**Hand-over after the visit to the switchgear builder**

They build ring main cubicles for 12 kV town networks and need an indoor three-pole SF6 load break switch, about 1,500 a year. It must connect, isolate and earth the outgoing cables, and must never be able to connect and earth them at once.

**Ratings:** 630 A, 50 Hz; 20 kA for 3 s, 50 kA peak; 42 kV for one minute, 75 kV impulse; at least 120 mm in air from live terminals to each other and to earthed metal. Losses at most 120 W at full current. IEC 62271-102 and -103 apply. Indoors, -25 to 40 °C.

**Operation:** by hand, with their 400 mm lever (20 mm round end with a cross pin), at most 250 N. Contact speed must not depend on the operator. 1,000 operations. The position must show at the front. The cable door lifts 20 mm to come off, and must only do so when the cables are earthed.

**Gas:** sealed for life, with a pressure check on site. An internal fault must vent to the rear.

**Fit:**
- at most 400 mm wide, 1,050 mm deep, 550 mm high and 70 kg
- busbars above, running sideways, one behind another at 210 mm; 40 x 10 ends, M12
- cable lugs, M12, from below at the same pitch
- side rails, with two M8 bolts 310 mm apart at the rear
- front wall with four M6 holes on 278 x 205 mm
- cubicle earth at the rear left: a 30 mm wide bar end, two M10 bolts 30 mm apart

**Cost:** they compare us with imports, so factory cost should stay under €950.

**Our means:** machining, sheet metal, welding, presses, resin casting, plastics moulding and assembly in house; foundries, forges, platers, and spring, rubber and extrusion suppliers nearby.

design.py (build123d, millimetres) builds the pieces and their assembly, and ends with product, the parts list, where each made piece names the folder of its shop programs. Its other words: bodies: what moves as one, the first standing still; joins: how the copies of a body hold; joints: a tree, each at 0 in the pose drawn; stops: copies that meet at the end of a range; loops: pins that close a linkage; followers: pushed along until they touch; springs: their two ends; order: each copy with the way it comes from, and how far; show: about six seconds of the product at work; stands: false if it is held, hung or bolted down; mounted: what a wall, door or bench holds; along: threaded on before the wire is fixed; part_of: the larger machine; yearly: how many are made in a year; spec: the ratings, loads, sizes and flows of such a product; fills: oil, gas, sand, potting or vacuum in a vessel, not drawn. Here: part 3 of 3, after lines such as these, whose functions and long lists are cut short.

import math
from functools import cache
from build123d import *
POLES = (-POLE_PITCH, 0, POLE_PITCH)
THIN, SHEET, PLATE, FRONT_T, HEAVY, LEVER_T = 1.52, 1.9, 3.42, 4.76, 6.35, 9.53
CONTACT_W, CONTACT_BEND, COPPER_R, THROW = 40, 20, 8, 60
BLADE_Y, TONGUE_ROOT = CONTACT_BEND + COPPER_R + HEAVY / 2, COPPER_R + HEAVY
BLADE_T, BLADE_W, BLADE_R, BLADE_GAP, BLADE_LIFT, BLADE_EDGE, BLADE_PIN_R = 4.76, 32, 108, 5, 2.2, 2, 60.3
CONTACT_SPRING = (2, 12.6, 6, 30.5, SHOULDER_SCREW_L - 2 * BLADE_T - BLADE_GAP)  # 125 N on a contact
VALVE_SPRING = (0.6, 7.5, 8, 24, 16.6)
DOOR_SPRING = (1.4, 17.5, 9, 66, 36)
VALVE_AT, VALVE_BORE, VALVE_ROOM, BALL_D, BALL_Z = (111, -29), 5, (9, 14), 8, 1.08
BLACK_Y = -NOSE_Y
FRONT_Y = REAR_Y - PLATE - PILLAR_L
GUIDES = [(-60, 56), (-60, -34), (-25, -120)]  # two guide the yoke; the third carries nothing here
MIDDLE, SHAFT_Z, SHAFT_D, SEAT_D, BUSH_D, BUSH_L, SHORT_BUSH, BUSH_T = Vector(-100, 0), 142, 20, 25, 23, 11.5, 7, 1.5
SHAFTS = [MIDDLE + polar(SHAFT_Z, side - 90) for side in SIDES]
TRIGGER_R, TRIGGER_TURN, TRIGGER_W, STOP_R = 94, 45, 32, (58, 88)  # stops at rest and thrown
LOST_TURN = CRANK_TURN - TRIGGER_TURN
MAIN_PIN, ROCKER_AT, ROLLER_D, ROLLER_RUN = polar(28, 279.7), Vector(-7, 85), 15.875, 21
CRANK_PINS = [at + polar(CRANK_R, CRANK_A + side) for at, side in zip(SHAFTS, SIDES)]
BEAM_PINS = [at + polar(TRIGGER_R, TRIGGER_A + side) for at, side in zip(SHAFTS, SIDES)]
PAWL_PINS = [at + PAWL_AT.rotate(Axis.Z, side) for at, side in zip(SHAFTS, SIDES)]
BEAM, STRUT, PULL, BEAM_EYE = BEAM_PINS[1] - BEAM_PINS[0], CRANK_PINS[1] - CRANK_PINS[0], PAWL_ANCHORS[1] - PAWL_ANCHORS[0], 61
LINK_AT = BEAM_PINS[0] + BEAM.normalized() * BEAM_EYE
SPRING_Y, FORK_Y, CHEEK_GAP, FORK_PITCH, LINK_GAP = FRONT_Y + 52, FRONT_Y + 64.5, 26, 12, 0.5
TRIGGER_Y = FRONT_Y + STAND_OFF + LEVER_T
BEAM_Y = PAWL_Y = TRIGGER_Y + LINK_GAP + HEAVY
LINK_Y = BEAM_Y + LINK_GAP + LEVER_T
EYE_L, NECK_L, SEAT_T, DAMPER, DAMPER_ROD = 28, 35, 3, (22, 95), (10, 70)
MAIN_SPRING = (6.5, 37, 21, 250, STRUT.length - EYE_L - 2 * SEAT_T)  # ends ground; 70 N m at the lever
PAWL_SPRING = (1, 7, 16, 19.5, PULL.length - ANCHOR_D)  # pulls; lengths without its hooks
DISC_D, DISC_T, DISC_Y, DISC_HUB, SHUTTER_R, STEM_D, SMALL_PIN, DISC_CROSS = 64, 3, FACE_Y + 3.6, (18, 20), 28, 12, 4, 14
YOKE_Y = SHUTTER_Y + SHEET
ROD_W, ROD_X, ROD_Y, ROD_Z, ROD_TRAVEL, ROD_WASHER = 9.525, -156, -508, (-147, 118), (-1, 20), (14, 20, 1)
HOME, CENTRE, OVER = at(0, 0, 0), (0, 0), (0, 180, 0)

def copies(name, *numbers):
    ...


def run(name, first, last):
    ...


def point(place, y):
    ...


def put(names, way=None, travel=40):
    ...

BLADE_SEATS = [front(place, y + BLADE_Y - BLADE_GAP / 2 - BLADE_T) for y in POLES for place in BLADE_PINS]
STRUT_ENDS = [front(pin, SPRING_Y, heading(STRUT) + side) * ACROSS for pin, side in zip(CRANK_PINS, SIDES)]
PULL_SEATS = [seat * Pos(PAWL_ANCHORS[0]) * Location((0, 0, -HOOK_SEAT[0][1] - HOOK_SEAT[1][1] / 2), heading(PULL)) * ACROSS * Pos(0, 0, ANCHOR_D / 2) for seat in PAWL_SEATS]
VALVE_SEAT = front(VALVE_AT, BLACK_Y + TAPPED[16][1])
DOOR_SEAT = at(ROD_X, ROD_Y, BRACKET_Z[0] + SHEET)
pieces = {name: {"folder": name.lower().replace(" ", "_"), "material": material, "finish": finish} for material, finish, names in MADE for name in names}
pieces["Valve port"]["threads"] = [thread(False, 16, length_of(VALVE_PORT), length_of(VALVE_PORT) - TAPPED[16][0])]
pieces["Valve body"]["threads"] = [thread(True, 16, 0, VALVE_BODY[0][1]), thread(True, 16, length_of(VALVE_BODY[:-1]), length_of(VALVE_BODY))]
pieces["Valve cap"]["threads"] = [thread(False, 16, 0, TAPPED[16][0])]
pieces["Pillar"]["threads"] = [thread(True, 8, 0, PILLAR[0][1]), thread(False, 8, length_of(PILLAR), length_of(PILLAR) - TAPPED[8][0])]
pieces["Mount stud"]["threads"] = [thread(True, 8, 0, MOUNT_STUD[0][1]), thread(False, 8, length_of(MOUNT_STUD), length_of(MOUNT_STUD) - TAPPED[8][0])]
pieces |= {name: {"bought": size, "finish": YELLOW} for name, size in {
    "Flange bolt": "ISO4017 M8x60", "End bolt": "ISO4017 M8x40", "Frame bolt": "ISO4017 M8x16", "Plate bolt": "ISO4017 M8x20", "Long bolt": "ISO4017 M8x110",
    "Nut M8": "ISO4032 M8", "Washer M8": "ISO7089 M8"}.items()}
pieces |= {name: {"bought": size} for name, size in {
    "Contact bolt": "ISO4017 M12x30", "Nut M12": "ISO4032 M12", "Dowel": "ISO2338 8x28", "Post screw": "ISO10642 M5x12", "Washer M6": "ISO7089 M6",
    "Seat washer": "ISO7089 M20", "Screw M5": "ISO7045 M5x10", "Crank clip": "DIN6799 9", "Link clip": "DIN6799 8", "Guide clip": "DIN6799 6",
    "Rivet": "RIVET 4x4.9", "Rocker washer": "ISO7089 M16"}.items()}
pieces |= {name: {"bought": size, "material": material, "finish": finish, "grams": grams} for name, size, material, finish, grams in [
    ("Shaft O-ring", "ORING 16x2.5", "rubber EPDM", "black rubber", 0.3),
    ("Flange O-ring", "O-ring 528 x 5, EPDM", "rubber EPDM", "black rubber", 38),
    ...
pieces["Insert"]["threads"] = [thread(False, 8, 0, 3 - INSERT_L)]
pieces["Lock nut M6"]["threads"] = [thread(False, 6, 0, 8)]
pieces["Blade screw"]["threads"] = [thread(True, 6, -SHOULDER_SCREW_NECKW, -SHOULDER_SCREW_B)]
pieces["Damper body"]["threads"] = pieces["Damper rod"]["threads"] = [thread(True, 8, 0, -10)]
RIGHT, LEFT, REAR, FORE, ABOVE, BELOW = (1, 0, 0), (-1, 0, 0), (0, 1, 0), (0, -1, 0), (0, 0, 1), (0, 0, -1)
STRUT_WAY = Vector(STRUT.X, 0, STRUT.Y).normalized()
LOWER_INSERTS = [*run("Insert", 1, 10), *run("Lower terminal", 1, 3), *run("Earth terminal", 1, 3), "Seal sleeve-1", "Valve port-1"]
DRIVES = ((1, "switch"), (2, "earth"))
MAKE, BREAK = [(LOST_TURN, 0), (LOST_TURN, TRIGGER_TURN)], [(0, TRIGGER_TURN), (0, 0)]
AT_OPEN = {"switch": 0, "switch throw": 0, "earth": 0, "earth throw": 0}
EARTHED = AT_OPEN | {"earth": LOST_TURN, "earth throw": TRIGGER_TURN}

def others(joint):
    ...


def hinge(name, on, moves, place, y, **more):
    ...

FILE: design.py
def slide(name, on, moves, place, y, axis, **more):
    return {"name": name, "type": "slide", "on": on, "moves": moves, "at": point(place, y), "axis": axis, **more}


def spring(copy, seat, length, first, second):
    return {"copy": copy, "from": [first, list(seat.position)], "to": [second, list((seat * Pos(0, 0, length)).position)]}


def strokes(name, *poses):
    return [{"move": AT_OPEN | {name: turn, f"{name} throw": throw}, "seconds": seconds} for (turn, throw), seconds in zip(poses, (1, 0.4))]


def crank_steps(k):
    return [put([f"Operating shaft-{k}"]), put([f"Crank cheek-{2 * k - 1}"], FORE, 90), put([f"Driver pin-{k}"], REAR, 60), put([f"Crank cheek-{2 * k}"], REAR, 60),
            put([f"Trip cam-{k}"], FORE, 70)]


product = {
    "name": "SF6 load break switch, three positions, 12 kV 630 A",
    "yearly": 1500,
    "pieces": pieces,
    "bodies": {
        "frame": ["Lower shell-1"],
        "rotor": ["Rotor-1", "Rotor hub-1", "Seal shaft-1", *run("Shaft O-ring", 1, 2), "Coupling-1", "Main shaft-1", "Main crank-1", *run("Fork plate", 1, 2),
                  "Fork pin-1", "Link clip-5", "Shutter crank-1", "Dowel-3", "Position disc-1", "Small pin-4"],
        **{f"blade {k}": [f"Blade-{k}"] for k in (1, 3, 5)},
        **{f"blade {k}": [f"Blade-{k}", *[copy for name in ("Blade screw", "Washer M6", "Lock nut M6", "Contact spring") for copy in run(name, k - 1, k)]] for k in (2, 4, 6)},
        **{f"{name} crank": [*[f"{piece}-{k}" for piece in ("Operating shaft", "Driver pin", "Trip cam", "Crank pin", "Crank clip", "Lever socket", "Cross pin")],
                             *run("Crank cheek", 2 * k - 1, 2 * k)] for k, name in DRIVES},
        **{f"{name} trigger": [f"Trigger-{k}", f"Frame bush-{k}", f"Link pin-{k}", f"Link clip-{k}"] for k, name in DRIVES},
        **{f"{name} pawl": [f"Pawl-{k}", f"Spring anchor-{k}"] for k, name in DRIVES},
        "beam": ["Beam-1", *run("Link bush", 1, 2)],
        "link": ["Link-1", "Link pin-3", "Link clip-3", "Link bush-4"],
        "rocker": ["Rocker-1", "Roller pin-1", "Link clip-4"],
        "roller": ["Roller-1", "Link bush-3"],
        "damper rod": ["Damper rod-1", "Spring eye-1", "Seat washer-1", "Main spring-1"],
        "damper body": ["Damper body-1", "Spring eye-2", "Seat washer-2"],
        "shutters": ["Yoke-1", "Upper shutter-1", "Lower shutter-1", *run("Rivet", 1, 4)],
        "door rod": ["Door rod-1", "Door hook-1", "Door flag-1", "Rod washer-1", *run("Small pin", 1, 3), *copies("Screw M5", 5, 6, 10, 11)],
        "ball": ["Valve ball-1"],
    },
    # The valve body and all threads of the drive also get threadlocker, which is not listed
    "joins": [
        *[["Lower shell-1", copy, "overmould"] for copy in LOWER_INSERTS],
        *[["Upper shell-1", copy, "overmould"] for copy in run("Upper terminal", 1, 3)],
        ["Rotor-1", "Rotor hub-1", "overmould"],
        *[[f"Arc magnet-{k}", f"Upper contact-{k}", "glue"] for k in (1, 2, 3)],
        ["Adsorbent-1", "Lower shell-1", "glue"],
        # MAG fillet welds on the outer faces, plated afterwards
        *[[f"Crank cheek-{k}", f"{piece}-{(k + 1) // 2}", "weld"] for k in (1, 2, 3, 4) for piece in ("Operating shaft", "Driver pin")],
        *[[copy, "Main shaft-1", "weld"] for copy in ("Main crank-1", "Fork plate-1", "Fork plate-2")],
        *[[f"Trip cam-{k}", f"Operating shaft-{k}", "press"] for k in (1, 2)],  # the driver pin times and turns it
        *[[f"Plate bush-{k + 1}", f"{seat}-1", "press"] for k, seat in enumerate(["Rear plate"] * 3 + ["Front plate"] * 2)],
        ["Frame bush-3", "Main bearing-1", "press"],
        *[[copy, f"Trigger-{k}", "press"] for k in (1, 2) for copy in (f"Frame bush-{k}", f"Link pin-{k}")],
        *[[f"Spring anchor-{k}", f"Pawl-{k}", "glue"] for k in (1, 2)],
        *[[f"Link bush-{k + 1}", f"{seat}-1", "press"] for k, seat in enumerate(["Beam", "Beam", "Roller", "Link"])],
        ["Link pin-3", "Link-1", "press"], ["Roller pin-1", "Rocker-1", "press"], ["Dowel-3", "Shutter crank-1", "press"],
        *[[f"Cross pin-{k}", f"Operating shaft-{k}", "press"] for k in (1, 2)],
        ["Small pin-4", "Main shaft-1", "press"],
        *[[copy, "Door rod-1", "press"] for copy in run("Small pin", 1, 3)],
    ],
    "joints": [
        # Each crank first turns alone in its trigger's slot, past dead centre, and then throws the trigger with it.
        *[hinge(f"{name} throw", "frame", f"{name} trigger", SHAFTS[k - 1], TRIGGER_Y, range=[0, TRIGGER_TURN], after=others(f"{name} throw") | {name: LOST_TURN})
          for k, name in DRIVES],  # the main spring, past centre, holds a trigger on either buffer
        *[hinge(name, f"{name} trigger", f"{name} crank", SHAFTS[k - 1], TRIGGER_Y, range=[0, LOST_TURN], after=others(name)) for k, name in DRIVES],
        *[hinge(f"{name} pawl", "frame", f"{name} pawl", PAWL_PINS[k - 1], PAWL_Y, range=[-9, 0]) for k, name in DRIVES],
        # The next seven follow from the loops; the rotor turns THROW each way.
        hinge("beam", "switch trigger", "beam", BEAM_PINS[0], BEAM_Y),
        hinge("link", "beam", "link", LINK_AT, BEAM_Y),
        hinge("rocker", "frame", "rocker", ROCKER_AT, TRIGGER_Y),
        hinge("rotor", "frame", "rotor", CENTRE, FRONT_Y),
        hinge("strut", "switch crank", "damper rod", CRANK_PINS[0], SPRING_Y),
        slide("charge", "damper rod", "damper body", MIDDLE, SPRING_Y, list(-STRUT_WAY)),
        slide("shutters", "frame", "shutters", GUIDES[0], YOKE_Y, ABOVE),
        hinge("roller", "rocker", "roller", MAIN_PIN, BEAM_Y),
        slide("fill", "frame", "ball", VALVE_AT, BLACK_Y - BALL_Z, REAR, range=[0, 3], holds_by="load"),  # the filling coupling's pin sets this lift
        slide("door", "frame", "door rod", (ROD_X, 0), ROD_Y, ABOVE, range=list(ROD_TRAVEL), after=EARTHED, holds_by="load"),  # the door's weight holds it down
        *[slide(f"lift {k + 1}", "rotor", f"blade {k + 1}", CENTRE, POLES[k // 2] + BLADE_Y, REAR if k % 2 else FORE, range=[0, BLADE_LIFT]) for k in range(6)],
    ],
    "loops": [
        {"between": ["damper body", "earth crank"], "at": point(CRANK_PINS[1], SPRING_Y), "axis": REAR},
        {"between": ["beam", "earth trigger"], "type": "slot", "at": point(BEAM_PINS[1], BEAM_Y - HEAVY / 2), "axis": REAR, "along": [BEAM.X, 0, BEAM.Y]},
        {"between": ["link", "rocker"], "at": point(MAIN_PIN, LINK_Y - LEVER_T / 2), "axis": REAR},
        {"between": ["rotor", "roller"], "type": "slot", "at": point(MAIN_PIN, BEAM_Y - HEAVY / 2), "axis": REAR, "along": [MAIN_PIN.X, 0, MAIN_PIN.Y]},
        {"between": ["shutters", "rotor"], "type": "slot", "at": point((SHUTTER_R, 0), YOKE_Y - SHEET / 2), "axis": REAR, "along": RIGHT},
    ],
    "followers": [
        *[{"joint": f"{name} pawl", "between": [f"Pawl-{k}", f"Trigger-{k}", f"Trip cam-{k}"], "toward": 1} for k, name in DRIVES],
        *[{"joint": f"lift {k}", "between": [f"Blade-{k}", f"Lower contact-{(k + 1) // 2}"], "toward": -1} for k in range(1, 7)],
    ],
    "stops": [
        *[{"joint": name, "at": turn, "between": [f"Driver pin-{k}", f"Trigger-{k}"]} for k, name in DRIVES for turn in (0, LOST_TURN)],
        *[{"joint": f"{name} throw", "at": 0, "between": [f"Trigger-{k}", f"Buffer-{k}"]} for k, name in DRIVES],
        *[{"joint": f"{name} throw", "at": TRIGGER_TURN, "between": [f"Trigger-{k}", f"Buffer-{k + 2}"]} for k, name in DRIVES],
        {"joint": "fill", "at": 0, "between": ["Valve ball-1", "Valve body-1"]},
        *[{"joint": "door", "at": end, "between": [pin, "Rod bracket-1"]} for end, pin in zip(ROD_TRAVEL, copies("Small pin", 3, 1))],
    ],
    "springs": [
        spring("Main spring-1", STRUT_ENDS[0] * Pos(0, 0, EYE_L / 2 + SEAT_T), MAIN_SPRING[4], "damper rod", "damper body"),
        *[spring(f"Pawl spring-{k}", PULL_SEATS[k - 1], PAWL_SPRING[4], "frame", f"{name} pawl") for k, name in DRIVES],
        spring("Valve spring-1", VALVE_SEAT, VALVE_SPRING[4], "frame", "ball"),
        spring("Door spring-1", DOOR_SEAT, DOOR_SPRING[4], "frame", "door rod"),
        *[spring(f"Contact spring-{k + 1}", seat, CONTACT_SPRING[4], f"blade {k // 2 * 2 + 1}", f"blade {k // 2 * 2 + 2}") for k, seat in enumerate(BLADE_SEATS)],
    ],
    # Shells and rotor are cast round their inserts, not slid onto them
    # Contacts are set in a jig from the dowel holes; their bolts take 60 N m, the earth bar's nuts 20 N m. The drive is built on the bench and bolted on at open.
    "order": [
        put(LOWER_INSERTS), put(["Lower shell-1"], BELOW, 300),
        put(run("Lower contact", 1, 3), ABOVE, 200), put(run("Conical washer", 4, 6), ABOVE, 200), put(run("Contact bolt", 4, 6), ABOVE, 220),
        *[{"put": names, "path": [[40, 0, 0], [0, 0, 80]]} for names in (run("Earth contact", 1, 3), run("Conical washer", 7, 9), run("Contact bolt", 7, 9))],
        put(["Adsorbent-1", *run("Dowel", 1, 2)], ABOVE, 200),
        {"group": "rotor", "steps": [
            put(["Rotor hub-1"]), put(["Rotor-1"], REAR), put(run("Blade", 1, 6), LEFT, 170),
            *[{"put": run(name, 1, 6), "path": [[0, out, 0], [0, 0, -120]]} for name, out in (("Contact spring", -5), ("Blade screw", -55), ("Washer M6", 15), ("Lock nut M6", 15))],
            put(["Bearing block-1"], REAR)]},
        put(["@rotor"], ABOVE, 200),
        {"group": "seal shaft", "steps": [put(["Seal shaft-1"]), put(run("Shaft O-ring", 1, 2), REAR, 70)]},
        put(["@seal shaft"], FORE, 90), put(["Flange O-ring-1"], ABOVE),
        {"group": "upper shell", "steps": [
            put(run("Upper terminal", 1, 3)), put(["Upper shell-1"], ABOVE, 220), put(run("Upper contact", 1, 3), BELOW, 120),
            {"put": run("Arc magnet", 1, 3), "path": [[0, -15, 0], [0, 0, -70]]}, put(run("Conical washer", 1, 3), BELOW, 120), put(run("Contact bolt", 1, 3), BELOW, 140)]},
        put(["@upper shell"], ABOVE), put(run("Washer M8", 1, 16), ABOVE), put(run("Lock washer M8", 1, 16), ABOVE),
        put(run("Flange bolt", 1, 12) + run("End bolt", 1, 4), ABOVE, 70), put(run("Washer M8", 17, 28), BELOW), put(run("Nut M8", 1, 12), BELOW),
        *[put([copy], FORE) for copy in ("Mounting plate-1", "Screw M5-12", "Valve spring-1", "Valve ball-1", "Sealing ring-1", "Wave washer-1", "Valve body-1",
                                         "Sealing ring-2", "Valve cap-1")],
        put(run("Mount stud", 1, 4), FORE), put(["Earth bar-1"], LEFT, 70), put(run("Conical washer", 10, 12), LEFT), put(run("Nut M12", 8, 10), LEFT),
        put(run("Washer M8", 41, 42), FORE), put(run("Plate bolt", 1, 2), FORE),
        *[{"group": f"{name} crank", "steps": crank_steps(k)} for k, name in DRIVES],
        {"group": "main shaft", "steps": [
            put(["Main shaft-1"]), put(["Main crank-1"], FORE, 80), put(["Fork plate-1"], REAR, 60), put(["Fork plate-2"], REAR, 60),
            put(["Fork pin-1"], REAR), put(["Link clip-5"], LEFT, 10)]},
        {"group": "beam", "steps": [put(["Beam-1"]), put(run("Link bush", 1, 2), FORE)]},
        {"group": "link", "steps": [put(["Link-1"]), put(["Link pin-3", "Link bush-4"], REAR), put(["@beam"], FORE), put(["Link clip-3"], BELOW, 15)]},
        {"group": "roller", "steps": [put(["Roller-1"]), put(["Link bush-3"], FORE)]},
        {"group": "linkage", "steps": [
            put(["Rocker-1"]), put(["Roller pin-1"], FORE), put(["@roller"], REAR), put(["@main shaft"], REAR, 100),
            {"put": ["@link"], "path": [[0, 24, 0], [-60, 0, -60]]}, put(["Link clip-4"], LEFT, 15)]},
        *[{"group": f"{name} pawl", "steps": [put([f"Pawl-{k}"]), put([f"Spring anchor-{k}"], REAR)]} for k, name in DRIVES],
        *[{"group": f"{name} trigger", "steps": [put([f"Trigger-{k}"]), put([f"Frame bush-{k}", f"Link pin-{k}"], FORE)]} for k, name in DRIVES],
        {"group": "works", "steps": [
            put(["Spring eye-1"]), put(["Seat washer-1"], STRUT_WAY), put(["Damper rod-1", "Damper body-1"], STRUT_WAY),
            *[put([copy], STRUT_WAY, 200) for copy in ("Main spring-1", "Seat washer-2", "Spring eye-2")],
            put(["@switch crank"], -STRUT_WAY, 80), put(["@earth crank"], STRUT_WAY, 80), put(run("Crank pin", 1, 2), REAR, 60), put(run("Crank clip", 1, 2), LEFT, 15),
            put(["@linkage"], FORE, 170), put(["@switch trigger"], FORE, 70), put(["@earth trigger"], FORE, 70), put(run("Link clip", 1, 2), LEFT, 15)]},
        {"group": "rear plate", "steps": [put(["Rear plate-1"]), put(run("Plate bush", 1, 3), FORE)]},
        {"group": "shutter crank", "steps": [put(["Shutter crank-1"]), put(["Dowel-3"], FORE)]},
        {"group": "shutters", "steps": [put(["Yoke-1"]), put(["Upper shutter-1", "Lower shutter-1"], FORE), put(run("Rivet", 1, 4), FORE)]},
        {"group": "drive", "steps": [
            put(["Front plate-1"]), put(run("Plate bush", 4, 5) + run("Pawl pin", 1, 2) + run("Spring post", 1, 2), REAR),
            put(["Main bearing-1", *run("Face post", 1, 3), *run("Guide post", 1, 3)], FORE), put(["Frame bush-3", *run("Post screw", 1, 6)], REAR),
            put([*run("Buffer", 1, 4), "Rocker washer-1"], REAR), put(run("Stop pin", 1, 4), REAR), put(["@works"], REAR, 100), put(["Stop pin-5"], REAR, 130),
            put(run("Lock washer M12", 1, 7) + copies("Washer M8", 32, 33, 43), FORE), put([*run("Nut M12", 1, 7), *run("Nut M8", 16, 17), "Plate bolt-3"], FORE),
            put(["Washer M8-34"], REAR), put(["Nut M8-18"], REAR), put(["@switch pawl"], REAR, 110), put(["@earth pawl"], REAR, 110), put(run("Crank clip", 3, 4), LEFT, 15),
            put(run("Pawl spring", 1, 2), REAR), put(run("Pillar", 1, 3), REAR, 110), put(run("Washer M8", 35, 37), FORE, 60), put(run("Frame bolt", 1, 3), FORE, 70),
            put(["@rear plate"], REAR), put(run("Washer M8", 29, 31), REAR), put(run("Nut M8", 13, 15), REAR),
            put(run("Lever socket", 1, 2), FORE), put(run("Cross pin", 1, 2), RIGHT, 35),
            put(["Rod bracket-1"], FORE, 60), put(run("Screw M5", 1, 4), FORE, 60), put(["Door spring-1"], FORE), put(["Rod washer-1"], FORE), put(["Door rod-1"], BELOW, 380),
            put(run("Small pin", 1, 3), FORE), put(["Door hook-1", "Door flag-1"], FORE), put(run("Screw M5", 5, 6), RIGHT, 20), put(run("Screw M5", 10, 11), FORE),
            put(["@shutter crank"], FORE), put(["@shutters"], FORE), put(run("Guide clip", 1, 2), BELOW, 12), put(["Position disc-1"], FORE),
            {"put": ["Small pin-4"], "path": [[-22, 0, 0], [0, 0, 25], [120, 0, 0]]}]},
        put(["Coupling-1"], FORE), put(["@drive"], FORE),
        *[{"put": [copy], "path": [[0, -out, 0], [aside, 0, 0]]} for k, out, aside in ((4, 16, 40), (5, 42, 140), (6, 16, -80))
          for copy in (f"Washer M8-{k + 34}", f"Frame bolt-{k}")],
        put(["Hollow pillar-1"], RIGHT), put(["Washer M8-44"], FORE, 60), put(["Long bolt-1"], FORE, 170),
        put(["Face plate-1"], FORE), put(run("Screw M5", 7, 9), FORE),
    ],
    "show": [*strokes("switch", *MAKE), *strokes("switch", *BREAK), *strokes("earth", *MAKE),
             *[{"move": {"door": lift}, "seconds": 0.5} for lift in (ROD_TRAVEL[1], 0)], *strokes("earth", *BREAK)],
    "fills": [{"in": "Lower shell-1", "of": "SF6 gas", "litres": 33}],  # it fills both shells
    "stands": False,
    "mounted": ["Lower shell-1"],  # the mounting plate's corners bolt to the cubicle too
    "part_of": "ring main unit cubicle",
    "spec": {
        "volts": 12000, "amps": 630, "hz": 50, "ka": 20, "bil_kv": 75, "watts_lost": 100, "cooling": "natural",
        "mates": [*[[copy, "M12"] for copy in run("Upper terminal", 1, 3) + run("Lower terminal", 1, 3)], ["Earth bar-1", "bar end 30"]],
        "work": [{"drive": f"{name} throw", "by": "spring", "out": "rotor", "travel": THROW} for k, name in DRIVES],
        "loads": [{"in": "Lower shell-1", "bar": 0.45}, {"in": "Upper shell-1", "bar": 0.45}, *[{"joint": name, "newton_metres": 80} for k, name in DRIVES]],  # 200 N on a 400 mm lever
    },
}
